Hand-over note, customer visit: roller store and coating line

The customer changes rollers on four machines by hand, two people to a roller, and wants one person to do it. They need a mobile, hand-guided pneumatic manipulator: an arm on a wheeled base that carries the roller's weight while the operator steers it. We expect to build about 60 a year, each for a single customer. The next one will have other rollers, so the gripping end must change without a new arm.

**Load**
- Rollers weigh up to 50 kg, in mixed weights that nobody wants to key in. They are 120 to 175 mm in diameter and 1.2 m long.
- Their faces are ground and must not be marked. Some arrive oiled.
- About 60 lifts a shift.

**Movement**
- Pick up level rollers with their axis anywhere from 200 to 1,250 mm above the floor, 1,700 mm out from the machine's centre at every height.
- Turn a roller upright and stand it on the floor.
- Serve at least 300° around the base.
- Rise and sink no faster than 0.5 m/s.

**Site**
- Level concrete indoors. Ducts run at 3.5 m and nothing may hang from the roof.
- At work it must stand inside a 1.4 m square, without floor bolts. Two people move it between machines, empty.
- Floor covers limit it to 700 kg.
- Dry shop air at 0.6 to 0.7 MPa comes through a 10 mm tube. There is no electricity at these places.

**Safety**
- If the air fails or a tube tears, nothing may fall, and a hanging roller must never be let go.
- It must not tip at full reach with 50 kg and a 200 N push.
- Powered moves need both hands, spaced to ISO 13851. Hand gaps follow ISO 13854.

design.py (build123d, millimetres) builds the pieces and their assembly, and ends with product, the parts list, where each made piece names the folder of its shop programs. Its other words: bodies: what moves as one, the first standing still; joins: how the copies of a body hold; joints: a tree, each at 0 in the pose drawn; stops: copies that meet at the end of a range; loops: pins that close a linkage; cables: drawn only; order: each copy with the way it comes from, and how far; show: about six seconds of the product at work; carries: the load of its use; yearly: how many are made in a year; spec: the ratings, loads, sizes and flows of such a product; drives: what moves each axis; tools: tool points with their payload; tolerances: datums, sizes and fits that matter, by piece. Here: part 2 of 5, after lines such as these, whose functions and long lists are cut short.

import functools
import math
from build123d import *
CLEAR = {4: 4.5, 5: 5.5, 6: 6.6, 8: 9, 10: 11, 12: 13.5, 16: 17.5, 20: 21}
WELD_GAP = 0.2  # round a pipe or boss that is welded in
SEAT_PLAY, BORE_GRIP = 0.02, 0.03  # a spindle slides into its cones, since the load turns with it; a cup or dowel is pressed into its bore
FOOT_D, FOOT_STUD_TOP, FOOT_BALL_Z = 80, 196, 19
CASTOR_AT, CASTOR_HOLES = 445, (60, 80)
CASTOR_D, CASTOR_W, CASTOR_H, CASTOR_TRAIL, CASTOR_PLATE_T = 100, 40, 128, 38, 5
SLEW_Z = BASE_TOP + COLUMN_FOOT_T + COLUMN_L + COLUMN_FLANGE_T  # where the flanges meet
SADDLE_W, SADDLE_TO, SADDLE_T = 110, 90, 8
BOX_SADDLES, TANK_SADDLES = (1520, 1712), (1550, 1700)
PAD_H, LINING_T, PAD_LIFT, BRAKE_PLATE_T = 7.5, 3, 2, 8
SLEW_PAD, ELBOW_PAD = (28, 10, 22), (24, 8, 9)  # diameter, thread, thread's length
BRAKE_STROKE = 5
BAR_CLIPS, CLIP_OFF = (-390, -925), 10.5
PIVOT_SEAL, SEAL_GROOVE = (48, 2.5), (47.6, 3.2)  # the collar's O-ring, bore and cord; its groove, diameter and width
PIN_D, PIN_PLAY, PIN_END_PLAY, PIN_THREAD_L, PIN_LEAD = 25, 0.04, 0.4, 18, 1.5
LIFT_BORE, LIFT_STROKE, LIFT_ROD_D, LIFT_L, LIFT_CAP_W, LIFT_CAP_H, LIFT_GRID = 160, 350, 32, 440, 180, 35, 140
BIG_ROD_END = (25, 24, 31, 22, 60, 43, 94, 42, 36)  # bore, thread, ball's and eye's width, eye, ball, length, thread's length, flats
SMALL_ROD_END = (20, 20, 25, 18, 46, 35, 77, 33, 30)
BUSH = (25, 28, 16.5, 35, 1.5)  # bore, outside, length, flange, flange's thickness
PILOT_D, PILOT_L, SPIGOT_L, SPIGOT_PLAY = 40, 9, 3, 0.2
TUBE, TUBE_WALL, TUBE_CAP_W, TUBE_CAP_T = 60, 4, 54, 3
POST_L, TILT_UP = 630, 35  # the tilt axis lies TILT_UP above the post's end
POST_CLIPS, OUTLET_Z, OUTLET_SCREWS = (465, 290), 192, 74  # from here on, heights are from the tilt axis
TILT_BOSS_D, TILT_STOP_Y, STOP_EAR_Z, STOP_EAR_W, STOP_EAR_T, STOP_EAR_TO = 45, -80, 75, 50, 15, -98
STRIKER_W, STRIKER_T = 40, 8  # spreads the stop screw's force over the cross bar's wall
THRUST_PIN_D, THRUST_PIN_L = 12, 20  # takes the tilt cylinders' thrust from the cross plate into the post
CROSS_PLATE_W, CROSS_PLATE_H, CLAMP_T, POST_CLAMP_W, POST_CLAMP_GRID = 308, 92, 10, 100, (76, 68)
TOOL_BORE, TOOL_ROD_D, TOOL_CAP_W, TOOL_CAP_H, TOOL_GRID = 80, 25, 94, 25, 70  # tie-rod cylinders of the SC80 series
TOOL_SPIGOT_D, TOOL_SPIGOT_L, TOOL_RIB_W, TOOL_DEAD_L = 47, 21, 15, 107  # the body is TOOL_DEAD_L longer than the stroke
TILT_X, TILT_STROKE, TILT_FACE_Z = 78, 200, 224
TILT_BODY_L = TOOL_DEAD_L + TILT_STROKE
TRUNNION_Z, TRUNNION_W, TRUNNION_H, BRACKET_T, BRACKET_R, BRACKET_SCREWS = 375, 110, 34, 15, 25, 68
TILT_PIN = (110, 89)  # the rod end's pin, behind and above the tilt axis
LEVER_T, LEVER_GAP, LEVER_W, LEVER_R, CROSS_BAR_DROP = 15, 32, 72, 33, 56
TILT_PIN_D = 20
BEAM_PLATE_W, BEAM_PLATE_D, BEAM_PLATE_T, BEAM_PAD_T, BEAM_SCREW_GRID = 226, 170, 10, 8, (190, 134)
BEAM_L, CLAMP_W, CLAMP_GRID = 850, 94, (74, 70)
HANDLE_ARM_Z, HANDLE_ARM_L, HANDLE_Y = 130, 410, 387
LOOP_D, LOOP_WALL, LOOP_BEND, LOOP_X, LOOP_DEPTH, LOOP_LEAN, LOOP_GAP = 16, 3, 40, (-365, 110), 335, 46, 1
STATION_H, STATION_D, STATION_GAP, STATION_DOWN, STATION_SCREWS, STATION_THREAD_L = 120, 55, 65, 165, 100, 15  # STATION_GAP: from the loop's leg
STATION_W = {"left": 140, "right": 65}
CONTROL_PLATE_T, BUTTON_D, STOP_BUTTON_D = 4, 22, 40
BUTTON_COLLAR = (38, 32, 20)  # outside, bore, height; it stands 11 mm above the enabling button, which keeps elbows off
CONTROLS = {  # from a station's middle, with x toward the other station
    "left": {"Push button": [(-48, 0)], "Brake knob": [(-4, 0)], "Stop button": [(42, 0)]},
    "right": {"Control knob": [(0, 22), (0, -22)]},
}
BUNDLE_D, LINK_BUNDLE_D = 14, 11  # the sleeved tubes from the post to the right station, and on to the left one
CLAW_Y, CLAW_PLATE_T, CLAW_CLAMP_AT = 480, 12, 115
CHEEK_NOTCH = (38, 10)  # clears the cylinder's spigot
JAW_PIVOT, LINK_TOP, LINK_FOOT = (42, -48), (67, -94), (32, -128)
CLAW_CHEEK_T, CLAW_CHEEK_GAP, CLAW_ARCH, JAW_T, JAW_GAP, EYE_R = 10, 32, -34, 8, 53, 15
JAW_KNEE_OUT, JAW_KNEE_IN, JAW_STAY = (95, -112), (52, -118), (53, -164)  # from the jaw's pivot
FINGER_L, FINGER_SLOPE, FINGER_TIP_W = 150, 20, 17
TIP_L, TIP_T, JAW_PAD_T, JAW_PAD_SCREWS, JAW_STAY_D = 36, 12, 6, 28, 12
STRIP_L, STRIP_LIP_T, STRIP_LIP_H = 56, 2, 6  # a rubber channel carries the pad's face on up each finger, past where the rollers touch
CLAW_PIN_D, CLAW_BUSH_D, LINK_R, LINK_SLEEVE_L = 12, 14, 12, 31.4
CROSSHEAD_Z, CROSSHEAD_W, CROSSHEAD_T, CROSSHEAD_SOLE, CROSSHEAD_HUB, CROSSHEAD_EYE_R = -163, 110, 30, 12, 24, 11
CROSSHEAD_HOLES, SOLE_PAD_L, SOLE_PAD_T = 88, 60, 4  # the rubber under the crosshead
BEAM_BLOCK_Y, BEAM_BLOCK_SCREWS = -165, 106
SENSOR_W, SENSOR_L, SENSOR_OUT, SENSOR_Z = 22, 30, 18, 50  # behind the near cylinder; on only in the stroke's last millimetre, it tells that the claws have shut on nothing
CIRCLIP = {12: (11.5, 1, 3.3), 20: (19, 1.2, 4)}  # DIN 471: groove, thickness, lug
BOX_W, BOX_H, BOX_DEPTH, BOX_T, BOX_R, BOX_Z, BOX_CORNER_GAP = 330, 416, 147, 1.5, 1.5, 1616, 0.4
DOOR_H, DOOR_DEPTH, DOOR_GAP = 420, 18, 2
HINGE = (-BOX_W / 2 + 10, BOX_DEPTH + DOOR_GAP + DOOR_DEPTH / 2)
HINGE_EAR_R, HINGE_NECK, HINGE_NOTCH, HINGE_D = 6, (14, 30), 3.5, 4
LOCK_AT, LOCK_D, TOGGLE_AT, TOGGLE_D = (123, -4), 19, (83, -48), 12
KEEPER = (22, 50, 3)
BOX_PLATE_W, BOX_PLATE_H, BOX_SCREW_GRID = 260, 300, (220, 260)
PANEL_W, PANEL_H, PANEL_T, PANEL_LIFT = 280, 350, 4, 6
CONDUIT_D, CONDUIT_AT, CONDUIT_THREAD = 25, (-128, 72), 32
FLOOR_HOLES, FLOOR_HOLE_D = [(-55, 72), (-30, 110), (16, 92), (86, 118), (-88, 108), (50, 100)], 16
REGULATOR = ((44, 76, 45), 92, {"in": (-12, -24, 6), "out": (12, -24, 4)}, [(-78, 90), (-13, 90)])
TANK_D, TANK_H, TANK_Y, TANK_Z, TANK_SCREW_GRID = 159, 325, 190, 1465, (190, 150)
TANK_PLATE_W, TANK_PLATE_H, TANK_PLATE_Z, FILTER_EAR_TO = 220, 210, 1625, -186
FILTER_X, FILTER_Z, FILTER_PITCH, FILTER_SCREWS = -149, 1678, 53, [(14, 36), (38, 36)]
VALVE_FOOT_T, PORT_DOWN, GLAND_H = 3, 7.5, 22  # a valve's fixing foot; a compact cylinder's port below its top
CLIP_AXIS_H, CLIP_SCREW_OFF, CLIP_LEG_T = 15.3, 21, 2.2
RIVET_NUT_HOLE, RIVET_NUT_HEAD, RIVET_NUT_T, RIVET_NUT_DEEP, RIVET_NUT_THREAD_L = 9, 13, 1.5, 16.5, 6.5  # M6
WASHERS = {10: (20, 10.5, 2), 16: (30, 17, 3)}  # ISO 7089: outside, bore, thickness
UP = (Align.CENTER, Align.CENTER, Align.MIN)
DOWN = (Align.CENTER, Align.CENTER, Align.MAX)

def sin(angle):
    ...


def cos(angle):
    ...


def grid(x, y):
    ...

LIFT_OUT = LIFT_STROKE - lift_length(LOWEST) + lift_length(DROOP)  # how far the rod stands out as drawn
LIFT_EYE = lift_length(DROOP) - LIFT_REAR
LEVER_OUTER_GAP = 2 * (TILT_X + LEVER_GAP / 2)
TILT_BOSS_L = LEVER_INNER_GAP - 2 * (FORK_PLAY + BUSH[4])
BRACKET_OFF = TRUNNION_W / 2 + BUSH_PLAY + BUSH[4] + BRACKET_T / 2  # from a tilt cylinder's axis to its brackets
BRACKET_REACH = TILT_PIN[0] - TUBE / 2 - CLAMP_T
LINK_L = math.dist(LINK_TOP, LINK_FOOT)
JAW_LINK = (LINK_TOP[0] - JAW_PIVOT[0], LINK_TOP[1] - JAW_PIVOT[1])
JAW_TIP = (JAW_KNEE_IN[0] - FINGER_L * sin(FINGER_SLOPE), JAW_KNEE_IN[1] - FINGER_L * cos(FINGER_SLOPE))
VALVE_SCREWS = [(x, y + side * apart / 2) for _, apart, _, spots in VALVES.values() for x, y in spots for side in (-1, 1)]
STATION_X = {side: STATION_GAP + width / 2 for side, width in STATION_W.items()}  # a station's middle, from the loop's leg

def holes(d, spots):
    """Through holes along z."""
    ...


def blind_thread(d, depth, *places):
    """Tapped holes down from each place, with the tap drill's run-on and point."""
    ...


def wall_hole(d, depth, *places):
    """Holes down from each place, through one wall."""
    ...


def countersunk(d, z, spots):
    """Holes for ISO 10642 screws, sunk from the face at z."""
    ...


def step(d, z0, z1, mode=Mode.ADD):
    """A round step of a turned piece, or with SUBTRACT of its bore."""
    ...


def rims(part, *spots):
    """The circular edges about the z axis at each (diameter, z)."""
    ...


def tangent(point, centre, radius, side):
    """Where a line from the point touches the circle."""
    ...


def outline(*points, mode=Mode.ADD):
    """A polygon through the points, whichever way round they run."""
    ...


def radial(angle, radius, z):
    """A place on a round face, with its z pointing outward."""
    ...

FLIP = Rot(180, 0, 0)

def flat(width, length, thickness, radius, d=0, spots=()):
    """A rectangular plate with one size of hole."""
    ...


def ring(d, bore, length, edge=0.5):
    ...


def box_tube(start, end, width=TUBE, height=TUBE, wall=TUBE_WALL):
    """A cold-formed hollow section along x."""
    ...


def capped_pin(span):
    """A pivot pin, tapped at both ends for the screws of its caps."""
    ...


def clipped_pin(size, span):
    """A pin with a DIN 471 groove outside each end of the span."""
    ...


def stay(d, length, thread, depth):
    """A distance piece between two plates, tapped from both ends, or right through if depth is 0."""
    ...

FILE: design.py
def make_tube_cap():
    return flat(TUBE_CAP_W, TUBE_CAP_W, TUBE_CAP_T, 5, 4, [(0, 0)])  # the hole is a vent


def make_post():
    """Along x, upward from the tilt axis; +z is its left face and -y its front."""
    with BuildPart() as tube:
        add(box_tube(-TILT_UP, POST_L - TILT_UP))
        Hole(TILT_BOSS_D / 2 + WELD_GAP)
        wall_hole(THRUST_PIN_D + 0.1, TUBE_WALL + 1, Pos(TRUNNION_Z, TUBE / 2, 0) * Rot(90, 0, 0))
        wall_hole(RIVET_NUT_HOLE, TUBE_WALL + 1, *[Pos(x, CLIP_OFF, TUBE / 2) for x in POST_CLIPS])
        wall_hole(4, TUBE_WALL + 1, *[Pos(OUTLET_Z + side * OUTLET_SCREWS / 2, CLIP_OFF, TUBE / 2) for side in (-1, 1)])
    return tube.part


def make_tilt_boss():
    half = TILT_BOSS_L / 2
    with BuildPart() as boss:
        step(TILT_BOSS_D, -half, half)
        Hole(BUSH[1] / 2)
        chamfer(rims(boss, *[(d, z) for d in (TILT_BOSS_D, BUSH[1]) for z in (-half, half)]), 0.5)
    return boss.part


def make_stop_ear():
    with BuildPart() as ear:
        with BuildSketch() as face:
            with Locations((0, STOP_EAR_TO)):
                Rectangle(STOP_EAR_W, -STOP_EAR_TO - TUBE / 2, align=(Align.CENTER, Align.MIN))
            fillet(face.vertices().group_by(Axis.Y)[0], 8)
        extrude(amount=STOP_EAR_T)
        holes(10, [(0, TILT_STOP_Y)])
    return ear.part


def make_striker():
    return flat(STRIKER_W, STRIKER_W, STRIKER_T, 3)


def bracket_spots(off):
    return [(side * (TILT_X + off), y * BRACKET_SCREWS / 2) for side in (-1, 1) for y in (-1, 1)]


def make_cross_plate():
    with BuildPart() as plate:
        add(flat(CROSS_PLATE_W, CROSS_PLATE_H, CLAMP_T, 3, 10, grid(*POST_CLAMP_GRID)))
        holes(CLEAR[8], bracket_spots(BRACKET_OFF))
        Hole((THRUST_PIN_D - BORE_GRIP) / 2)
        countersunk(8, CLAMP_T, bracket_spots(-BRACKET_OFF))
    return plate.part


def make_post_clamp():
    return flat(POST_CLAMP_W, CROSS_PLATE_H, CLAMP_T, 3, CLEAR[10], grid(*POST_CLAMP_GRID))


def make_trunnion_bracket():
    heel, neck = CROSS_PLATE_H / 2, -BRACKET_REACH + 22
    with BuildPart() as bracket:
        with BuildSketch():
            outline((-heel, -BRACKET_REACH), (heel, -BRACKET_REACH), (heel, neck), (BRACKET_R, neck + 8), (BRACKET_R, 0), (-BRACKET_R, 0), (-BRACKET_R, neck + 8), (-heel, neck))
            Circle(BRACKET_R)
        extrude(amount=BRACKET_T)
        Hole(BUSH[1] / 2)
        blind_thread(8, 14, *[Pos(side * BRACKET_SCREWS / 2, -BRACKET_REACH, BRACKET_T / 2) * Rot(90, 0, 0) for side in (-1, 1)])
    return bracket.part


def make_handle_arm():
    return box_tube(0, HANDLE_ARM_L)


def make_clamp_plate():
    return flat(CLAMP_W, CLAMP_W, CLAMP_T, 3, CLEAR[8], grid(*CLAMP_GRID))


def make_handle_foot():
    return flat(CLAMP_W, CLAMP_W, CLAMP_T, 3, 8, grid(*CLAMP_GRID))


def make_handle_loop():
    left, right = LOOP_X
    with BuildPart() as loop:
        with BuildLine() as path:
            FilletPolyline((-TUBE / 2 - LOOP_GAP, 0), (left, 0), (left, -LOOP_DEPTH), (right, -LOOP_DEPTH), (right, 0), (-TUBE / 2, 0), radius=LOOP_BEND)
        with BuildSketch(Plane.YZ.offset(-TUBE / 2 - LOOP_GAP)):
            Circle(LOOP_D / 2)
            Circle(LOOP_D / 2 - LOOP_WALL, mode=Mode.SUBTRACT)
        sweep(path=path.line)
    return loop.part


def control_plate(side):
    """The loop's leg runs along y; x points to the other leg."""
    middle, width = STATION_X[side], LOOP_D / 2 + STATION_GAP + STATION_W[side]
    with BuildPart() as plate:
        with BuildSketch():
            with Locations(((width - LOOP_D) / 2, 0)):
                RectangleRounded(width, STATION_H, 5)
        extrude(amount=CONTROL_PLATE_T)
        for name, spots in CONTROLS[side].items():
            holes((STOP_BUTTON_D if name == "Stop button" else BUTTON_D) + 0.5, [(middle + x, y) for x, y in spots])
        holes(CLEAR[5], [(middle, end * STATION_SCREWS / 2) for end in (-1, 1)])
    return plate.part


def make_left_control_plate():
    return control_plate("left")


def make_right_control_plate():
    return control_plate("right")


def make_button_collar():
    return ring(*BUTTON_COLLAR)


# Tilt frame and claws


def tilt_lever(drop):
    """A bent lever: the tilt axis is the origin, x runs back and y up."""
    half = LEVER_W / 2
    knee, throat = (-half, 22), (half, -8)
    with BuildPart() as lever:
        with BuildSketch() as face:
            outline((-half, -drop), (half, -drop), throat, tangent(throat, TILT_PIN, LEVER_R, 1), TILT_PIN, tangent(knee, TILT_PIN, LEVER_R, -1), knee)
            with Locations(TILT_PIN):
                Circle(LEVER_R)
            fillet([v for v in face.vertices() if min(math.dist((v.X, v.Y), p) for p in (knee, throat)) < 0.01], 25)
        extrude(amount=LEVER_T)
        Hole(PIN_D / 2)
        holes(TILT_PIN_D, [TILT_PIN])
    return lever.part


def make_inner_lever():
    return tilt_lever(CROSS_BAR_DROP)


def make_outer_lever():
    return tilt_lever(CROSS_BAR_DROP + TUBE)


def make_cross_bar():
    with BuildPart() as tube:
        add(box_tube(-LEVER_OUTER_GAP / 2, LEVER_OUTER_GAP / 2))
        wall_hole(4, TUBE_WALL + 1, Pos(0, TUBE / 2, 0) * Rot(90, 0, 0))  # vent
    return tube.part


def make_beam_plate():
    return flat(BEAM_PLATE_W, BEAM_PLATE_D, BEAM_PLATE_T, 10, 10, grid(*BEAM_SCREW_GRID))


def make_beam_pad():
    return flat(BEAM_PLATE_W, BEAM_PLATE_D, BEAM_PAD_T, 10, CLEAR[10], grid(*BEAM_SCREW_GRID))


def make_tilt_shaft():
    return capped_pin(LEVER_OUTER_GAP + 2 * LEVER_T)


def make_tilt_pin():
    return clipped_pin(TILT_PIN_D, LEVER_GAP + 2 * LEVER_T)


def make_tilt_spacer():
    return ring(26, TILT_PIN_D + 0.2, (LEVER_GAP - SMALL_ROD_END[2]) / 2 - 0.1, 0.3)


def make_beam():
    with BuildPart() as tube:
        add(box_tube(-BEAM_L / 2, BEAM_L / 2))
        wall_hole(4, TUBE_WALL + 1, *[Pos(BEAM_BLOCK_Y + side * BEAM_BLOCK_SCREWS / 2, 0, TUBE / 2) for side in (-1, 1)])
    return tube.part


def make_claw_plate():
    with BuildPart() as plate:
        with BuildSketch():
            with Locations((0, CLAW_CLAMP_AT / 2)):
                RectangleRounded(CLAMP_W, CLAMP_W + CLAW_CLAMP_AT, 3)
        extrude(amount=CLAW_PLATE_T)
        Hole(TOOL_SPIGOT_D / 2 + SPIGOT_PLAY)  # centres the SC80 cylinder's spigot
        holes(CLEAR[10], grid(TOOL_GRID, TOOL_GRID))
        holes(8, [(x, CLAW_CLAMP_AT + y) for x, y in grid(*CLAMP_GRID)])
    return plate.part


def make_claw_cheek():
    (x, y), top = JAW_PIVOT, -CLAW_PLATE_T
    heel = (CLAMP_W / 2 - 4, top)
    touch = tangent(heel, JAW_PIVOT, EYE_R, -1)
    half = [(x - EYE_R, CLAW_ARCH), (x - EYE_R, y), JAW_PIVOT, touch, heel]
    with BuildPart() as cheek:
        with BuildSketch():
            outline(*half, *[(-u, v) for u, v in half[::-1]])
            with Locations((-x, y), (x, y)):
                Circle(EYE_R)
            with Locations((0, top)):
                RectangleRounded(CHEEK_NOTCH[0], 2 * CHEEK_NOTCH[1], 2, mode=Mode.SUBTRACT)
        extrude(amount=CLAW_CHEEK_T)
        holes(CLAW_BUSH_D, [(-x, y), (x, y)])
    return cheek.part


def make_jaw_plate():
    tip = (JAW_TIP[0] + FINGER_TIP_W * cos(FINGER_SLOPE), JAW_TIP[1] - FINGER_TIP_W * sin(FINGER_SLOPE))
    with BuildPart() as jaw:
        with BuildSketch() as face:
            outline(tangent(JAW_KNEE_IN, (0, 0), EYE_R, -1), JAW_KNEE_IN, JAW_TIP, tip, JAW_KNEE_OUT, tangent(JAW_KNEE_OUT, (0, 0), EYE_R, 1))
            Circle(EYE_R)
            fillet([v for v in face.vertices() if min(math.dist((v.X, v.Y), p) for p in (JAW_KNEE_IN, JAW_KNEE_OUT)) < 0.01], 15)
            fillet([v for v in face.vertices() if math.dist((v.X, v.Y), tip) < 0.01], 4)
        extrude(amount=JAW_T)
        holes(CLAW_PIN_D, [(0, 0), JAW_LINK])
        holes(CLEAR[6], [JAW_STAY])
    return jaw.part


def make_jaw_tip():
    with BuildPart() as tip:
        Box(TIP_L, JAW_GAP, TIP_T, align=UP)
        holes(5, [(0, side * JAW_PAD_SCREWS / 2) for side in (-1, 1)])
    return tip.part


def make_jaw_pad():
    with BuildPart() as pad:
        Box(TIP_L, JAW_GAP + 2 * JAW_T, JAW_PAD_T, align=UP)
        countersunk(5, JAW_PAD_T, [(0, side * JAW_PAD_SCREWS / 2) for side in (-1, 1)])
    return pad.part


def strip_section():
    """A channel over a finger's edge, which lies at y = 0."""
    half = [(JAW_T / 2, 0), (JAW_T / 2, -STRIP_LIP_H), (JAW_T / 2 + STRIP_LIP_T, -STRIP_LIP_H), (JAW_T / 2 + STRIP_LIP_T, JAW_PAD_T)]
    return half + [(-x, y) for x, y in half[::-1]]


def make_finger_strip():
    with BuildPart() as strip:
        with BuildSketch(Plane.YZ):
            outline(*strip_section())
        extrude(amount=STRIP_L)
    return strip.part


def make_sole_pad():
    with BuildPart() as pad:
        Box(SOLE_PAD_L, CROSSHEAD_T, SOLE_PAD_T, align=DOWN)
    return pad.part


def make_jaw_stay():
    return stay(JAW_STAY_D, JAW_GAP, 6, 12)


def make_jaw_pin():
    return clipped_pin(CLAW_PIN_D, JAW_GAP + 2 * JAW_T)


def make_link_pin():
    return clipped_pin(CLAW_PIN_D, CLAW_CHEEK_GAP + 2 * CLAW_CHEEK_T)


def make_link_sleeve():
    return ring(18, CLAW_PIN_D + 0.2, LINK_SLEEVE_L, 0.3)


def make_claw_link():
    with BuildPart() as link:
        with BuildSketch():
            SlotCenterPoint((LINK_L / 2, 0), (LINK_L, 0), 2 * LINK_R)
        extrude(amount=CLAW_CHEEK_T)
        holes(CLAW_BUSH_D, [(0, 0), (LINK_L, 0)])
    return link.part


def make_crosshead():
    (x, y), sole = LINK_FOOT, CROSSHEAD_Z + CROSSHEAD_SOLE
    hub, r = CROSSHEAD_Z + CROSSHEAD_HUB, CROSSHEAD_EYE_R
    half = [(CROSSHEAD_W / 2, CROSSHEAD_Z), (CROSSHEAD_W / 2, sole), (x + r, sole), (x + r, y), (x - r, y), (x - r, hub)]
    with BuildPart() as head:
        with BuildSketch() as face:
            outline(*half, *[(-u, v) for u, v in half[::-1]])
            with Locations((-x, y), (x, y)):
                Circle(r)
            fillet([v for v in face.vertices() if min(math.dist((abs(v.X), v.Y), p) for p in (half[2], half[5])) < 0.01], 4.5)
        extrude(amount=CROSSHEAD_T / 2, both=True)
        holes(CLAW_PIN_D, [(-x, y), (x, y)])
        wall_hole(20, CROSSHEAD_HUB + 1, Pos(0, hub, 0) * Rot(90, 0, 0))
        holes(CLEAR[5], [(side * CROSSHEAD_HOLES / 2, CROSSHEAD_Z + CROSSHEAD_SOLE / 2) for side in (-1, 1)])
    return head.part


# Control box


def tray(width, height, depth):
    """A folded tray on z = 0: the top and bottom walls run the full width, the side walls stand between them."""
    bend, wall = BOX_R + BOX_T, BOX_R + BOX_T + 1
    with BuildPart() as part:
        for plane, across, along, wide in ((Plane.XZ, width, height, height - 2 * (BOX_T + BOX_CORNER_GAP)), (Plane.YZ, height, width, width)):
            with BuildSketch(plane):
                RectangleRounded(across, 3 * depth, bend, align=(Align.CENTER, Align.MIN))
                with Locations((0, BOX_T)):
                    RectangleRounded(across - 2 * BOX_T, 3 * depth, BOX_R, align=(Align.CENTER, Align.MIN), mode=Mode.SUBTRACT)
                Rectangle(across, 2 * wall, mode=Mode.INTERSECT)
            extrude(amount=along / 2 - wall, both=True)
            with BuildSketch(plane):
                with Locations(*[(side * (across - BOX_T) / 2, wall) for side in (-1, 1)]):
                    Rectangle(BOX_T, depth - wall, align=(Align.CENTER, Align.MIN))
            extrude(amount=wide / 2, both=True)
    return part.part


def hinge_ear():
    """The ear on the box's top and bottom wall that the door turns on."""
    (x, z), (near, far) = HINGE, HINGE_NECK
    with BuildSketch() as ear:
        outline((x, z - HINGE_EAR_R), (x + near, z - HINGE_EAR_R), (x + near, BOX_DEPTH - HINGE_NOTCH), (x + far, BOX_DEPTH - HINGE_NOTCH), (x + far, z + HINGE_EAR_R), (x, z + HINGE_EAR_R))
        with Locations(HINGE):
            Circle(HINGE_EAR_R)
            Circle(HINGE_D / 2 + 0.1, mode=Mode.SUBTRACT)
    return ear.sketch


def make_control_box():
    with BuildPart() as box:
        add(tray(BOX_W, BOX_H, BOX_DEPTH))
        for y in (BOX_H / 2, BOX_T - BOX_H / 2):
            with Locations((-BOX_W / 2, y, BOX_DEPTH)):  # room for the door's edge to swing in
                Box(BOX_W / 2 + HINGE[0] + HINGE_NECK[0], BOX_T, HINGE_NOTCH, align=(Align.MIN, Align.MAX, Align.MAX), mode=Mode.SUBTRACT)
            extrude(Plane.XZ.offset(-y) * hinge_ear(), amount=BOX_T, dir=(0, -1, 0))
        wall_hole(CLEAR[8], BOX_T + 1, *grid(*BOX_SCREW_GRID))
        for d, spots in ((CONDUIT_THREAD + 0.5, [CONDUIT_AT]), (FLOOR_HOLE_D, FLOOR_HOLES)):
            wall_hole(d, BOX_T + 1, *[Pos(x, -BOX_H / 2, z) * Rot(90, 0, 0) for x, z in spots])
    return box.part


def make_box_door():
    """Its outer face lies on z = 0; x runs the other way from the box's."""
    with BuildPart() as door:
        add(tray(BOX_W, DOOR_H, DOOR_DEPTH))
        wall_hole(HINGE_D + 0.2, DOOR_H, Pos(-HINGE[0], 0, DOOR_DEPTH / 2) * Rot(90, 0, 0))
        for (x, y), d in ((LOCK_AT, LOCK_D), (TOGGLE_AT, TOGGLE_D)):
            wall_hole(d + 0.3, BOX_T + 1, (-x, y))
    return door.part


def make_lock_keeper():
    return flat(*KEEPER, 1)


def make_valve_panel():
    with BuildPart() as panel:
        add(flat(PANEL_W, PANEL_H, PANEL_T, 5, CLEAR[8], grid(*BOX_SCREW_GRID)))
        holes(4, VALVE_SCREWS)
    return panel.part


# Bought pieces

SCREW_HEADS = {4: (7, 3), 5: (8.5, 4), 6: (10, 5), 8: (13, 6), 10: (16, 8), 12: (18, 10), 16: (24, 14), 20: (30, 17)}  # ISO 4762: head, key
NUTS = {8: (13, 6.8), 10: (16, 8.4), 12: (18, 10.8), 16: (24, 14.8), 20: (30, 18)}  # ISO 4032: flats, height
G18, G38, G12 = (9.73, 0.907), (16.66, 1.337), (20.96, 1.814)  # port threads: diameter, pitch
PORT_DEPTH, SOCKET_H, TOOL_AIRWAY, LIFT_AIRWAY = 10, 8, 7, 14


def hexagon(flats, z0, z1):
    with BuildPart() as prism:
        with BuildSketch(Plane.XY.offset(min(z0, z1))):
            RegularPolygon(flats / 2, 6, major_radius=False)
        extrude(amount=abs(z1 - z0))
    return prism.part


@functools.cache
def cap_screw(d, length):
    head, key = SCREW_HEADS[d]
    with BuildPart() as screw:
        step(head, 0, d)
        step(d, -length, 0)
        chamfer(rims(screw, (head, d), (d, -length)), 0.6)
        add(hexagon(key, 0.45 * d, d), mode=Mode.SUBTRACT)
    return screw.part


def hex_screw(d, length):
    with BuildPart() as screw:
        add(hexagon(NUTS[d][0], 0, 0.64 * d))
        step(d, -length, 0)
        chamfer(rims(screw, (d, -length)), 0.6)
    return screw.part


@functools.cache
def button_screw(d, length):
    head, high = {5: (9.5, 2.75), 6: (10.5, 3.3), 10: (17.5, 5.5)}[d]
    with BuildPart() as screw:
        with BuildSketch(Plane.XZ):
            with BuildLine():
                Polyline((0.36 * d, high), (0, high), (0, -length), (d / 2, -length), (d / 2, 0), (head / 2, 0), (head / 2, 0.15 * high))
                RadiusArc((head / 2, 0.15 * high), (0.36 * d, high), -0.6 * head)
            make_face()
        revolve(axis=Axis.Z)
        add(hexagon(0.6 * d, 0.4 * high, high), mode=Mode.SUBTRACT)
    return screw.part


@functools.cache
def sunk_screw(d, length):
    with BuildPart() as screw:
        Cone(d / 2, 1.12 * d, 0.62 * d, align=DOWN)
        step(d, -length, 0)
        add(hexagon(0.62 * d, -0.44 * d, 0), mode=Mode.SUBTRACT)
    return screw.part


@functools.cache
def nut(d, flats=0, height=0):
    flats, height = (flats, height) if flats else NUTS[d]
    with BuildPart() as part:
        add(hexagon(flats, 0, height))
        Hole(d / 2)
    return part.part


def make_weight_nut():
    with BuildPart() as part:
        add(nut(20))
        add(ring(27, 20, 24, 0))
    return part.part


def dowel(d, length):
    with BuildPart() as pin:
        step(d, 0, length)
        chamfer(pin.edges().filter_by(GeomType.CIRCLE), d / 10)
    return pin.part


def circlip(size):
    groove, thickness, lugs = CIRCLIP[size]
    with BuildPart() as clip:
        with BuildSketch():
            with Locations((0, 0.1 * lugs)):
                Circle(groove / 2 + 0.45 * lugs)
            Rectangle(3 * lugs, groove / 2 + lugs, align=(Align.CENTER, Align.MAX))
            Circle(groove / 2 + lugs, mode=Mode.INTERSECT)
            Circle(groove / 2, mode=Mode.SUBTRACT)
            Rectangle(lugs, groove, align=(Align.CENTER, Align.MAX), mode=Mode.SUBTRACT)
        extrude(amount=thickness)
    return clip.part


def make_flanged_bush():
    bore, outside, length, flange, lip = BUSH
    with BuildPart() as bush:
        step(flange, 0, lip)
        step(outside, lip - length, 0)
        Hole(bore / 2)
    return bush.part


def make_claw_bush():
    return ring(CLAW_BUSH_D, CLAW_PIN_D, CLAW_CHEEK_T, 0.3)


def washer_for(d):
    return ring(*WASHERS[d], 0)


def make_rivet_nut():
    """Before its neck is folded behind the wall."""
    with BuildPart() as part:
        step(RIVET_NUT_HEAD, 0, RIVET_NUT_T)
        step(RIVET_NUT_HOLE - 0.1, -RIVET_NUT_DEEP, 0)
        Hole(3)
        step(7.2, RIVET_NUT_THREAD_L - RIVET_NUT_DEEP, RIVET_NUT_T, Mode.SUBTRACT)
    return part.part


def make_pivot_seal():
    bore, cord = PIVOT_SEAL
    with BuildPart() as seal:
        Torus((bore + cord) / 2, cord / 2)
    return seal.part


def make_panel_spacer():
    return ring(16, 8.4, PANEL_LIFT, 0)


def make_grease_nipple():
    with BuildPart() as nipple:
        step(6, -5.5, 0.3)
        add(hexagon(7, 0.3, 3))
        step(4.5, 3, 7)
        with Locations((0, 0, 7.25)):
            Sphere(3.25)
    return nipple.part


def raceway(bearing):
    """Roller diameter, the middle (r, z) of a roller, and its lean."""
    bore, outside, width, _ = bearing
    return 0.23 * (outside - bore), ((bore + outside) / 4, 0.5 * width), 14


def bearing_cup(bearing):
    """A taper roller bearing's outer ring, its back on z = 0."""
    roller, (r, z), lean = raceway(bearing)
    wide, race = 0.79 * bearing[2], r + roller / 2 / cos(lean) + 0.05
    slope = sin(lean) / cos(lean)
    with BuildPart() as cup:
        step(bearing[1], 0, wide)
        Cone(race - z * slope, race + (wide - z) * slope, wide, align=UP, mode=Mode.SUBTRACT)
    return cup.part


def bearing_cone(bearing):
    """Its inner ring with the rollers; the ring's back lies on z = width."""
    bore, _, width, ring_w = bearing
    roller, (r, z), lean = raceway(bearing)
    race, slope = r - roller / 2 / cos(lean) + 0.3, sin(lean) / cos(lean)
    low, rib = width - ring_w, 0.88 * width
    with BuildPart() as cone:
        with BuildSketch(Plane.XZ):
            outline((bore / 2, low), (race + (low - z) * slope, low), (race + (rib - z) * slope, rib), (r, rib), (r, width), (bore / 2, width))
        revolve(axis=Axis.Z)
        with Locations(*[Rot(0, 0, a) * Pos(r, 0, z) * Rot(0, lean, 0) for a in range(10, 360, 20)]):
            Cylinder(roller / 2, 0.56 * width)
    return cone.part


def slotted_nut(bore, sizes):
    d, height = sizes[:2]
    with BuildPart() as part:
        add(ring(d, bore, height, 1))
        with PolarLocations(d / 2, 4):
            Box(6, 7, 3 * height, mode=Mode.SUBTRACT)
    return part.part


def tab_washer(bore, sizes, tab):
    """One inner tab lies in the spindle's groove, one outer tab is bent up into a slot of the nut."""
    nut_d, _, d, thickness, _ = sizes
    with BuildPart() as washer:
        step(d, 0, thickness)
        Hole(bore / 2 + 0.1)
        with Locations((bore / 2, 0)):
            Box(2 * tab[1], tab[0], thickness, align=UP)
        with Locations((0, nut_d / 2 - 1.5)):
            Box(6, thickness, 6, align=UP)
    return washer.part


def lip_seal(shaft, bore, width):
    with BuildPart() as seal:
        with BuildSketch(Plane.XZ):
            r, out = shaft / 2, bore / 2
            outline((r + 2, 0), (out, 0), (out, width), (out - 3, width), (out - 3, 3), (r + 5, 3), (r + 4, width - 1), (r, width - 1), (r, width - 3))
        revolve(axis=Axis.Z)
    return seal.part


def make_foot_stud():
    with BuildPart() as stud:
        step(16, 34, FOOT_STUD_TOP)
        add(hexagon(22, 68, 78))
        step(12, FOOT_BALL_Z, 34)
        with Locations((0, 0, FOOT_BALL_Z)):
            Sphere(10)
    return stud.part


def make_foot_base():
    with BuildPart() as base:
        with BuildSketch(Plane.XZ):
            outline((0, 0), (FOOT_D / 2, 0), (FOOT_D / 2, 6), (FOOT_D / 2 - 4, 10), (13, 25), (0, 25))
        revolve(axis=Axis.Z)
        with Locations((0, 0, FOOT_BALL_Z)):
            Sphere(10.05, mode=Mode.SUBTRACT)
    return base.part


def make_castor_plate():
    with BuildPart() as plate:
        add(Pos(0, 0, -CASTOR_PLATE_T) * flat(85, 100, CASTOR_PLATE_T, 7, CLEAR[8], grid(*CASTOR_HOLES)))
        step(48, -CASTOR_PLATE_T, -9)  # ball race
        step(12, -9, -17)  # king pin
        step(18, -17, -19)
    return plate.part


def make_castor_fork():
    axle, half = (-CASTOR_TRAIL, CASTOR_D / 2 - CASTOR_H), CASTOR_W / 2 + 7
    with BuildPart() as fork:
        with BuildSketch(Plane.XZ):
            outline((30, -13), (-62, -13), (-62, -26), tangent((-62, -26), axle, 13, 1), tangent((30, -22), axle, 13, -1), (30, -22))
            with Locations(axle):
                Circle(13)
        extrude(amount=half, both=True)
        with Locations((0, 0, -16.9)):
            Box(200, CASTOR_W + 6, 100, align=DOWN, mode=Mode.SUBTRACT)
        step(62, -9.1, -13)
        step(12.2, -9, -18, Mode.SUBTRACT)
        with Locations(Pos(axle[0], 0, axle[1]) * Rot(90, 0, 0)):
            Cylinder(5, 2 * half)
            add(hexagon(15, half, half + 5))
            add(hexagon(15, -half, -half - 5))
    return fork.part


def make_castor_wheel():
    with BuildPart() as wheel:
        Cylinder(CASTOR_D / 2, CASTOR_W)
        fillet(wheel.edges().filter_by(GeomType.CIRCLE), 8)
        for side in (-1, 1):
            step(68, side * 12, side * CASTOR_W / 2, Mode.SUBTRACT)
        Cylinder(11, CASTOR_W + 5.6)
        Hole(5.1)
    return wheel.part


def rod_end_body(sizes):
    """A female rod end: the ball's centre is the origin, its bore runs along y and the shank points to -z."""
    _, thread, _, wide, eye, ball, length, tapped, flats = sizes
    with BuildPart() as body:
        Cylinder(eye / 2, wide, rotation=(90, 0, 0))
        step(flats - 2.5, -length, -eye / 2 - 10)
        with Locations((0, 0, -eye / 2 - 10)):
            Cone(flats / 2 - 1.25, wide / 2 - 1, 14, align=UP)
        add(hexagon(flats, -length, 11 - length))
        step(thread, -length, tapped - length, Mode.SUBTRACT)
        Sphere(ball / 2 + 0.03, mode=Mode.SUBTRACT)
    return body.part


def rod_end_ball(sizes):
    bore, _, wide, _, _, d = sizes[:6]
    with BuildPart() as ball:
        Sphere(d / 2)
        Box(2 * d, 2 * d, wide, mode=Mode.INTERSECT)
        Hole(bore / 2)
    return ball.part


def airways(width, cap, length, bore, d):
    """From a cylinder's two ports through its caps into the bore."""
    y = bore / 2 - 2 * d
    for z, inner in ((cap / 2, cap), (length - cap / 2, length - cap)):
        wall_hole(d, width / 2 - y, Pos(0, width / 2, z) * Rot(90, 0, 0))
        wall_hole(d + 1, cap / 4 + 1, Pos(0, y, (z + inner) / 2))


def make_lift_barrel():
    """The rear face lies on z = 0 and the ports face +y."""
    with BuildPart() as body:
        for z in (0, LIFT_L - LIFT_CAP_H):
            with BuildSketch(Plane.XY.offset(z)):
                RectangleRounded(LIFT_CAP_W, LIFT_CAP_W, 8)
            extrude(amount=LIFT_CAP_H)
        step(LIFT_BORE + 10, LIFT_CAP_H, LIFT_L - LIFT_CAP_H)
        step(60, LIFT_L, LIFT_L + 22)
        with GridLocations(LIFT_GRID, LIFT_GRID, 2, 2):  # tie rods
            Cylinder(8, LIFT_L, align=UP)
            add(hexagon(24, LIFT_L, LIFT_L + 13))
            Cylinder(8, 24, align=UP, mode=Mode.SUBTRACT)
        step(LIFT_BORE, LIFT_CAP_H, LIFT_L - LIFT_CAP_H, Mode.SUBTRACT)
        step(LIFT_ROD_D + 0.1, LIFT_CAP_H, LIFT_L + 22, Mode.SUBTRACT)
        wall_hole(G12[0], PORT_DEPTH, *[Pos(0, LIFT_CAP_W / 2, z) * Rot(90, 0, 0) for z in (LIFT_CAP_H / 2, LIFT_L - LIFT_CAP_H / 2)])
        airways(LIFT_CAP_W, LIFT_CAP_H, LIFT_L, LIFT_BORE, LIFT_AIRWAY)
    return body.part


LIFT_THREAD = (LIFT_EYE - BIG_ROD_END[6] - 20, LIFT_EYE - BIG_ROD_END[6] + 38)


def make_lift_rod():
    piston = LIFT_CAP_H + LIFT_OUT
    with BuildPart() as rod:
        step(LIFT_BORE - 0.2, piston, piston + LIFT_L - 2 * LIFT_CAP_H - LIFT_STROKE)
        step(LIFT_ROD_D, piston, LIFT_THREAD[0])
        step(BIG_ROD_END[1], *LIFT_THREAD)
    return rod.part


def tool_caps(length):
    """The black end caps of an 80 mm cylinder, with its tie rods: the front face lies on z = 0, the rod points to -z, the ports face +y."""
    with BuildPart() as caps:
        for z in (0, length - TOOL_CAP_H):
            with BuildSketch(Plane.XY.offset(z)):
                RectangleRounded(TOOL_CAP_W, TOOL_CAP_W, 6)
            extrude(amount=TOOL_CAP_H)
        step(TOOL_SPIGOT_D, -TOOL_SPIGOT_L, 0)
        step(50, length - 3, length, Mode.SUBTRACT)
        with GridLocations(TOOL_GRID, TOOL_GRID, 2, 2):
            Cylinder(4, length, align=UP)
            Cylinder(5, 17, align=UP, mode=Mode.SUBTRACT)
            with Locations((0, 0, length)):
                Cylinder(5, 8, align=DOWN, mode=Mode.SUBTRACT)
        step(TOOL_ROD_D + 0.1, -TOOL_SPIGOT_L, TOOL_CAP_H, Mode.SUBTRACT)
        wall_hole(G38[0], PORT_DEPTH, *[Pos(0, TOOL_CAP_W / 2, z) * Rot(90, 0, 0) for z in (TOOL_CAP_H / 2, length - TOOL_CAP_H / 2)])
        airways(TOOL_CAP_W, TOOL_CAP_H, length, TOOL_BORE, TOOL_AIRWAY)
    return caps.part


def tool_barrel(length):
    """Its aluminium barrel, with a rib over each tie rod."""
    with BuildPart() as barrel:
        with BuildSketch(Plane.XY.offset(TOOL_CAP_H)):
            Circle(TOOL_BORE / 2 + 4)
            for angle in (45, 135):
                SlotCenterToCenter(TOOL_GRID * math.sqrt(2), TOOL_RIB_W, rotation=angle)
            Circle(TOOL_BORE / 2, mode=Mode.SUBTRACT)
            with GridLocations(TOOL_GRID, TOOL_GRID, 2, 2):
                Circle(4.1, mode=Mode.SUBTRACT)
        extrude(amount=length - 2 * TOOL_CAP_H)
    return barrel.part


def tool_rod(length, stroke, out, thread):
    top = length - TOOL_CAP_H - out
    with BuildPart() as rod:
        step(TOOL_BORE - 0.2, TOOL_CAP_H + stroke - out, top)
        step(TOOL_ROD_D, thread[0], top)
        step(20, *thread)
    return rod.part


TILT_SHANK = TILT_PIN[1] + SMALL_ROD_END[6] - TILT_FACE_Z  # where the rod end begins, below the cylinder's face
TILT_THREAD = (TILT_SHANK + 15, TILT_SHANK - 30)
CLAW_THREAD = (CROSSHEAD_Z + CROSSHEAD_HUB + 16, CROSSHEAD_Z)  # the rod ends flush with the sole


def make_tilt_trunnion():
    with BuildPart() as block:
        with Locations((0, 0, TRUNNION_Z - TILT_FACE_Z)):
            Box(TRUNNION_W, TOOL_CAP_W + 6, TRUNNION_H)
            Cylinder(PIN_D / 2 - PIN_PLAY / 2, TRUNNION_W + 2 * BUSH[2], rotation=(0, 90, 0))
        with BuildSketch():
            Circle(TOOL_BORE / 2 + 4.05)
            for angle in (45, 135):
                SlotCenterToCenter(TOOL_GRID * math.sqrt(2), TOOL_RIB_W + 0.1, rotation=angle)
        extrude(amount=TILT_BODY_L, mode=Mode.SUBTRACT)
    return block.part


def brake_body(sizes):
    """A single-acting compact cylinder: its front face lies on z = 0, the rod points to -z, the port faces +y."""
    bore, width, height, apart, rod, screw = sizes
    with BuildPart() as body:
        add(flat(width, width, height, 4, CLEAR[screw], grid(apart, apart)))
        step(bore, 5, 5 + 8 + BRAKE_STROKE, Mode.SUBTRACT)
        step(rod + 0.1, 0, 5, Mode.SUBTRACT)
        wall_hole(G18[0], 6, Pos(0, width / 2, height - PORT_DOWN) * Rot(90, 0, 0))
        wall_hole(2, width / 2 - bore / 4, Pos(0, width / 2, height - PORT_DOWN) * Rot(90, 0, 0))
        with Locations((0, bore / 4, height - PORT_DOWN + 1.5)):
            Cylinder(1.5, height - PORT_DOWN - 8, align=DOWN, mode=Mode.SUBTRACT)
    return body.part


def brake_rod(sizes, reach, pad):
    bore, _, _, _, d, _ = sizes
    with BuildPart() as rod:
        step(bore - 0.2, 5 + BRAKE_STROKE, 5 + BRAKE_STROKE + 8)
        step(d, -reach, 5 + BRAKE_STROKE)
        step(pad[1], -reach, pad[2] + 2 - reach, Mode.SUBTRACT)
    return rod.part


def brake_pad(sizes):
    d, thread, length = sizes
    with BuildPart() as pad:
        step(d, LINING_T - PAD_H, 0)
        step(thread, 0, length)
    return pad.part


def brake_lining(sizes):
    with BuildPart() as lining:
        step(sizes[0], -PAD_H, LINING_T - PAD_H)
    return lining.part


def elbow_axis(thread, tube):
    """Height of a push-in elbow's socket, and its reach."""
    return thread[0] / 2 + 7, tube + 15

@functools.cache
def push_in_elbow(thread, tube):
    high, reach = elbow_axis(thread, tube)
    with BuildPart() as elbow:
        step(thread[0], -5, 0)
        add(hexagon(thread[0] + 2.5, 0, 5))
        step(tube + 7, 5, high + tube / 2 + 3.5)
        with Locations(Pos(0, 0, high) * Rot(0, 90, 0)):
            Cylinder(tube / 2 + 3, reach, align=UP)
            with Locations((0, 0, reach)):
                Cylinder(tube / 2 + 0.1, 12, align=DOWN, mode=Mode.SUBTRACT)
            Cylinder(0.35 * tube, reach, align=UP, mode=Mode.SUBTRACT)
        step(0.8 * tube, -5, high + 0.4 * tube, Mode.SUBTRACT)
    return elbow.part


SIDEWAYS = Rot(-90, 0, 0)  # turns a socket to +y
PORT_VALVE_D, PORT_VALVE_H = 22, 44
PORT_SOCKETS = {"branch": Pos(0, PORT_VALVE_D / 2 - 1.5, 27) * SIDEWAYS, "pilot": Pos(0, PORT_VALVE_D / 2 - 1.5, 38) * SIDEWAYS}


def make_port_check_valve():
    with BuildPart() as valve:
        add(push_in_elbow(G38, 6))
        step(PORT_VALVE_D, 21, PORT_VALVE_H)  # pilot head
        step(9, PORT_VALVE_H, PORT_VALVE_H + 5)  # throttle screw
        socket(4, *PORT_SOCKETS.values())
    return valve.part


LIFT_CHECK_W, LIFT_CHECK_H, RELAY_W, RELAY_H, NIPPLE_H = 36, 44, 62, 52, 8
LIFT_CHECK_PILOT = Pos(0, LIFT_CHECK_W / 2, 16) * SIDEWAYS
RELAY_SOCKETS = {name: (Pos(x, RELAY_W / 2, NIPPLE_H + z) * SIDEWAYS, size) for name, (x, z, size) in
                 {"in": (-16, 26, 10), "branch": (0, 10, 4), "gauge": (18, 26, 4), "pilot": (18, 42, 4)}.items()}


def make_lift_check_valve():
    """Screwed into the cylinder's port; its inlet is a tapped port in line with it."""
    with BuildPart() as valve:
        step(G12[0], -8, 0)
        add(flat(LIFT_CHECK_W, LIFT_CHECK_W, LIFT_CHECK_H, 4))
        step(G12[0], LIFT_CHECK_H - PORT_DEPTH, LIFT_CHECK_H, Mode.SUBTRACT)
        Hole(LIFT_AIRWAY / 2)
        socket(4, LIFT_CHECK_PILOT)
    return valve.part


def make_relay_valve():
    with BuildPart() as valve:
        step(G12[0], -8, 0)
        add(hexagon(24, 0, NIPPLE_H))
        add(Pos(0, 0, NIPPLE_H) * flat(RELAY_W, RELAY_W, RELAY_H, 6))
        step(LIFT_AIRWAY, -8, NIPPLE_H + RELAY_H / 2, Mode.SUBTRACT)
        with Locations(Pos(0, -RELAY_W / 2, NIPPLE_H + RELAY_H / 2) * Rot(90, 0, 0)):  # exhaust throttle
            Cylinder(10, 28, align=UP)
        for place, size in RELAY_SOCKETS.values():
            socket(size, place)
    return valve.part


def make_shut_off_valve():
    with BuildPart() as valve:
        add(push_in_elbow(G12, 10))
        step(34, 25, 48)
        with Locations((0, 0, 48)):  # knob, with the hole for a padlock
            Box(12, 44, 20, align=UP)
        wall_hole(8, 7, Pos(0, 12, 58) * Rot(0, 90, 0))
    return valve.part


def make_silencer():
    with BuildPart() as silencer:
        step(G12[0], -8, 0)
        add(hexagon(24, 0, 6))
        with Locations((0, 0, 6)):
            Cone(10, 7, 24, align=UP)
    return silencer.part


def make_safety_valve():
    with BuildPart() as valve:
        step(G12[0], -8, 0)
        add(hexagon(24, 0, 8))
        step(18, 8, 40)
        step(6, 40, 48)  # test stem
        wall_hole(5, 10, Pos(0, 0, 18) * Rot(90, 0, 0))
    return valve.part


def socket(tube, *places):
    """Push-in sockets for that size of tube."""
    with Locations(*places):
        Cylinder(tube / 2 + 3, SOCKET_H, align=UP)
        Cylinder(tube / 2 + 0.1, SOCKET_H, align=UP, mode=Mode.SUBTRACT)


def valve_body(valve):
    (width, length, height), apart, sockets, _ = valve
    with BuildPart() as body:
        add(flat(width, length, height, 2))
        add(flat(16, apart + 12, VALVE_FOOT_T, 2, CLEAR[4], [(0, -apart / 2), (0, apart / 2)]))
        for x, y, tube in sockets.values():
            socket(tube, (x, y, height))
    return body.part


def make_regulator():
    (_, _, height), _, _, _ = REGULATOR
    with BuildPart() as regulator:
        add(valve_body(REGULATOR))
        with Locations((0, 14, height)):  # gauge, with the setting knob on the body's side
            Cylinder(20, 20, align=UP)
        with Locations(Pos(22, 14, 24) * Rot(0, 90, 0)):
            Cylinder(13, 18, align=UP)
    return regulator.part


TANK_PORTS, TANK_BOSS_R, TANK_STRAP_T = (130, 262, 196), TANK_D / 2 + 14, 4  # inlet, outlet, safety valve


def make_tank():
    dome, foot = 34, SADDLE_TO + SADDLE_T - TANK_Y
    with BuildPart() as tank:
        step(TANK_D, 0, TANK_H)
        fillet(tank.edges().filter_by(GeomType.CIRCLE), dome)
        for z in (dome + 4, TANK_H - dome - 10):  # the seams of its ends
            step(TANK_D + 3, z, z + 6)
        for z in TANK_SADDLES:
            with Locations((0, foot, z - TANK_Z)):
                Box(TANK_SCREW_GRID[0] + 24, TANK_STRAP_T, 30, align=(Align.CENTER, Align.MIN, Align.CENTER))
                Box(60, 24, 30, align=(Align.CENTER, Align.MIN, Align.CENTER))
        wall_hole(CLEAR[8], 5, *[Pos(x, foot, TANK_PLATE_Z - TANK_Z + z) * Rot(90, 0, 0) for x, z in grid(*TANK_SCREW_GRID)])
        step(24, -12, 0)  # drain
        with Locations(*[radial(0, TANK_BOSS_R, z) for z in TANK_PORTS]):
            Cylinder(16, 16, align=DOWN)
        wall_hole(G12[0], PORT_DEPTH, *[radial(0, TANK_BOSS_R, z) for z in TANK_PORTS])
        wall_hole(12, 20, *[radial(0, TANK_BOSS_R, z) for z in TANK_PORTS])
        with BuildPart(mode=Mode.SUBTRACT) as room:
            step(TANK_D - 6, 3, TANK_H - 3)
            fillet(room.edges().filter_by(GeomType.CIRCLE), dome - 3)
    return tank.part


FILTER_OFF, FILTER_HEAD_H, FILTER_PORT = 30, 44, (FILTER_PITCH + 10, -11)  # FILTER_OFF: the bowls' axes from the plate


def make_filter_heads():
    with BuildPart() as heads:
        with Locations(*[(side * FILTER_PITCH / 2, 0, FILTER_OFF) for side in (-1, 1)]):
            Box(46, FILTER_HEAD_H, 46)
        with Locations((0, 0, FILTER_OFF)):
            Box(2 * FILTER_PITCH + 36, 22, 22)
        with Locations((FILTER_PITCH / 2, FILTER_HEAD_H / 2, 0)):  # wall bracket
            Box(42, 46, VALVE_FOOT_T, align=UP)
            with Locations((0, -14, 0)):
                Box(42, 16, 8, align=UP)
        wall_hole(CLEAR[5], 4, *FILTER_SCREWS)
        with Locations(Pos(-FILTER_PITCH / 2, FILTER_HEAD_H / 2, FILTER_OFF) * Rot(-90, 0, 0)):  # pressure knob
            Cylinder(15, 28, align=UP)
        socket(10, *[Pos(side * FILTER_PORT[0], FILTER_PORT[1], FILTER_OFF) * Rot(90, 0, 0) for side in (-1, 1)])
    return heads.part


def make_filter_bowl():
    with BuildPart() as bowl:
        step(38, -76, 0)
        fillet(rims(bowl, (38, -76)), 10)
        step(12, -86, -76)  # drain
        step(33, -62, 0, Mode.SUBTRACT)
    return bowl.part


def make_bowl_guard():
    with BuildPart() as guard:
        step(42, -66, 0)
        Hole(19)
        with BuildSketch(Plane.XZ) as windows:
            with Locations((0, -20), (0, -47)):
                SlotOverall(22, 10, rotation=90)
        for turn in (0, 60, 120):
            extrude(Rot(0, 0, turn) * windows.sketch, amount=22, both=True, mode=Mode.SUBTRACT)
    return guard.part


def make_conduit_clip():
    """A rubber-lined P-clip: the conduit runs along y above the origin."""
    with BuildPart() as clip:
        with BuildSketch(Plane.XZ):
            with Locations((0, CLIP_AXIS_H)):
                Circle(CLIP_AXIS_H)
            Rectangle(CLIP_SCREW_OFF + 7.5, CLIP_LEG_T, align=(Align.MIN, Align.MIN))
            with Locations((0, CLIP_AXIS_H)):
                Circle(CONDUIT_D / 2 + 0.2, mode=Mode.SUBTRACT)
        extrude(amount=8.7, both=True)
        wall_hole(6.4, CLIP_LEG_T + 0.1, (CLIP_SCREW_OFF, 0))
    return clip.part


def make_conduit_gland():
    with BuildPart() as gland:
        step(CONDUIT_THREAD, -10, 0)
        add(hexagon(36, 0, 6))
        step(33, 6, GLAND_H)
        Hole(CONDUIT_D / 2 + 0.2)
    return gland.part


def make_grommet():
    with BuildPart() as grommet:
        step(FLOOR_HOLE_D + 5, -2, 0)
        step(FLOOR_HOLE_D + 2.5, 0, BOX_T + 2)
        step(FLOOR_HOLE_D + 6, 0, BOX_T, Mode.SUBTRACT)
        step(FLOOR_HOLE_D, 0, BOX_T)
        Hole(5.3)
    return grommet.part


OUTLET_X, OUTLET_H, OUTLET_T = (-10, 28), 48, 32
OUTLET_SOCKETS = {  # place and tube: in front for the tilt cylinders, behind for the handle, below for the claws
    **{(use, side): (Pos(OUTLET_X[1], y, z) * Rot(0, 90, 0), 6) for use, y in (("tilt", 14), ("level", -8)) for side, z in ((1, 9), (-1, 23))},
    "handle": (Pos(OUTLET_X[0], -10, OUTLET_T / 2) * Rot(0, -90, 0), BUNDLE_D),
    **{("claws", side): (Pos(x, -OUTLET_H / 2, OUTLET_T / 2) * Rot(90, 0, 0), 6) for side, x in ((1, 21), (-1, 8))},
    "sensor": (Pos(-3, -OUTLET_H / 2, 25) * Rot(90, 0, 0), 4),
}


def make_tube_outlet():
    """Ends the conduit on the post: z stands off the post, y runs up and -x to the rear."""
    with BuildPart() as block:
        with Locations((sum(OUTLET_X) / 2, 0, 0)):
            Box(OUTLET_X[1] - OUTLET_X[0], OUTLET_H, OUTLET_T, align=UP)
        with Locations((-CLIP_OFF, 0, 0)):
            add(flat(12, OUTLET_SCREWS + 14, VALVE_FOOT_T, 2, CLEAR[4], [(0, side * OUTLET_SCREWS / 2) for side in (-1, 1)]))
        with Locations(Pos(CLIP_SCREW_OFF - CLIP_OFF, OUTLET_H / 2, CLIP_AXIS_H) * Rot(90, 0, 0)):
            Cylinder(CONDUIT_D / 2 + 0.2, 20, align=UP, mode=Mode.SUBTRACT)
        for place, size in OUTLET_SOCKETS.values():
            socket(size, place)
    return block.part


BEAM_SOCKETS = {(use, side): (8 * side, y, 6) for use, y in (("near", -24), ("in", 0), ("far", 24)) for side in (-1, 1)}  # side 1 closes the claws
BEAM_BLOCK = ((34, 90, 22), BEAM_BLOCK_SCREWS, BEAM_SOCKETS | {"sensor": (0, -38, 4)}, [(0, 0)])  # sensor: teed off the closing inlet
SENSOR_SOCKETS = [Pos(SENSOR_OUT, 0, side * 7) * Rot(0, 90, 0) for side in (-1, 1)]


def make_claw_sensor():
    """It is clamped over a rib of the barrel, whose tie rod is the z axis."""
    with BuildPart() as sensor:
        with BuildSketch():
            with Locations((-4, 0)):
                Rectangle(SENSOR_OUT + 4, SENSOR_W, align=(Align.MIN, Align.CENTER))
            SlotCenterPoint((-TOOL_RIB_W / 2, 0), (0, 0), TOOL_RIB_W, mode=Mode.SUBTRACT)
        extrude(amount=SENSOR_L / 2, both=True)
        socket(4, *SENSOR_SOCKETS)
    return sensor.part


STATION_GLANDS = {  # on top of each station; the left one hangs with its y downward
    "left": {LINK_BUNDLE_D: Pos(45, -STATION_H / 2, -STATION_D / 2) * Rot(90, 0, 0)},
    "right": {LINK_BUNDLE_D: Pos(18, STATION_H / 2, -14) * SIDEWAYS, BUNDLE_D: Pos(18, STATION_H / 2, -40) * SIDEWAYS},
}


def station(side):
    """Its face lies on z = 0."""
    with BuildPart() as case:
        add(Pos(0, 0, -STATION_D) * flat(STATION_W[side], STATION_H, STATION_D, 4))
        wall_hole(5, STATION_THREAD_L, *[(0, end * STATION_SCREWS / 2) for end in (-1, 1)])
        for size, place in STATION_GLANDS[side].items():
            socket(size, place)
    return case.part


def make_push_button():
    with BuildPart() as button:
        step(BUTTON_D, 0, 13)
        fillet(rims(button, (BUTTON_D, 13)), 2)
    return button.part


def make_stop_button():
    with BuildPart() as button:
        step(STOP_BUTTON_D, 0, 6)
        step(BUTTON_D, 6, 20)
        step(STOP_BUTTON_D, 20, 32)
        fillet(rims(button, (STOP_BUTTON_D, 32)), 8)
    return button.part


def make_knob():
    with BuildPart() as knob:
        step(BUTTON_D, 0, 11)
        with BuildSketch(Plane.XY.offset(11)):
            SlotOverall(BUTTON_D - 1, 7, rotation=90)
        extrude(amount=14)
    return knob.part


LOCK_L, CAM_T = 24.1, 2  # from the door's face to the cam


def make_lock_body():
    with BuildPart() as body:
        with BuildSketch():
            SlotOverall(72, 27, rotation=90)
        extrude(amount=4)
        step(LOCK_D, 0.1 - LOCK_L, 0)
        Hole(6.05)
        step(16.1, 2, 4, Mode.SUBTRACT)
    return body.part


def make_lock_plug():
    with BuildPart() as plug:
        step(16, 2.05, 5)
        step(12, -LOCK_L, 2.05)
        with Locations((0, 0, 5)):
            Box(8, 2, 10, align=DOWN, mode=Mode.SUBTRACT)  # keyway
        step(4, -LOCK_L, 9 - LOCK_L, Mode.SUBTRACT)
    return plug.part


def make_lock_cam():
    with BuildPart() as cam:
        with BuildSketch():
            SlotCenterPoint((13.5, 0), (27, 0), 17)
        extrude(amount=-CAM_T)
        Hole(CLEAR[4] / 2)
    return cam.part


TOGGLE_L = 26
TOGGLE_SOCKETS = [Pos(0, y, -TOGGLE_L) * FLIP for y in (-8, 8)]  # in and out


def make_toggle_valve():
    """The door's inner face lies on z = 0."""
    with BuildPart() as valve:
        Box(18, 34, TOGGLE_L, align=DOWN)
        step(TOGGLE_D, 0, 10)
        with Locations(Pos(0, 0, 9) * Rot(8, 0, 0)):
            Cone(2.5, 3.2, 18, align=UP)
        socket(4, *TOGGLE_SOCKETS)
    return valve.part


def make_hinge_rivet():
    grip, r, high = BOX_T + (DOOR_H - BOX_H) / 2, 0.875 * HINGE_D, 0.6 * HINGE_D
    with BuildPart() as rivet:
        step(HINGE_D, -grip, 0)
        with BuildSketch(Plane.XZ):
            for z, side in ((0, 1), (-grip, -1)):
                with BuildLine():
                    Polyline((0, z + high * side), (0, z), (r, z))
                    RadiusArc((r, z), (0, z + high * side), -side * (r**2 + high**2) / (2 * high))
                make_face()
        revolve(axis=Axis.Z)
    return rivet.part


# Standard screws and nuts, by their job; each that has no lock nut is set with medium thread lock, except in plastic

CAP_SCREWS = {  # ISO 4762
    "Outrigger screw": (16, 70), "Castor screw": (8, 20), "Push handle screw": (8, 20), "Column screw": (16, 40),
    "Column jack screw": (12, 35), "Column bolt": (12, 45), "Mast bolt": (12, 45), "Caliper screw": (8, 70),
    "Slew brake screw": (6, 45), "Elbow brake screw": (5, 50), "Stay screw": (10, 30), "Tail stay screw": (10, 20),
    "Weight bolt": (20, 300), "Lift foot screw": (16, 30), "Housing bolt": (10, 35), "Elbow bolt": (10, 45),
    "Post bolt": (10, 40), "Root screw": (10, 30), "Tip screw": (10, 25), "Flange jack screw": (8, 25),
    "Stop post screw": (12, 65), "Post clamp screw": (10, 80), "Bracket screw": (8, 20), "Beam screw": (10, 20),
    "Clamp screw": (8, 80), "Claw cylinder screw": (10, 25), "Block screw": (4, 8), "Tank screw": (8, 12),
    "Filter screw": (5, 10), "Box screw": (8, 20), "Valve screw": (4, 8), "Cam screw": (4, 8),
}
HEX_SCREWS = {"Tilt stop screw": (10, 70)}  # ISO 4017, threaded to the head
BUTTON_SCREWS = {"Pin screw": (10, 20), "Clip screw": (6, 20), "Jaw stay screw": (6, 16), "Station screw": (5, 16)}  # ISO 7380
SUNK_SCREWS = {"Disc screw": (6, 16), "Sunk bracket screw": (8, 20), "Pad screw": (5, 16)}  # ISO 10642
PLAIN_NUTS = {"Foot nut": 16, "Column jack nut": 12, "Column nut": 12, "Mast nut": 12, "Housing nut": 10, "Spindle nut": 10, "Tilt stop nut": 10, "Flange jack nut": 8}  # ISO 4032
THIN_NUTS = {  # thread, flats, height, pitch
    "Lift rod nut": (24, 36, 12, 2), "Tool rod nut": (20, 30, 10, 1.5), "Gland nut": (CONDUIT_THREAD, 36, 5, 1.5),
    "Lock nut": (LOCK_D, 22, 4, 1), "Toggle nut": (TOGGLE_D, 14, 3, 1), "Pad nut": (SLEW_PAD[1], 16, 5, 1.5),
}


# Frames, as the machine stands

ACROSS = Rot(90, 0, 0)  # stands a plate up: its y points up and its z to -y
ALONG_X = Rot(0, 90, 0)
SLEW = Pos(0, 0, SLEW_Z)
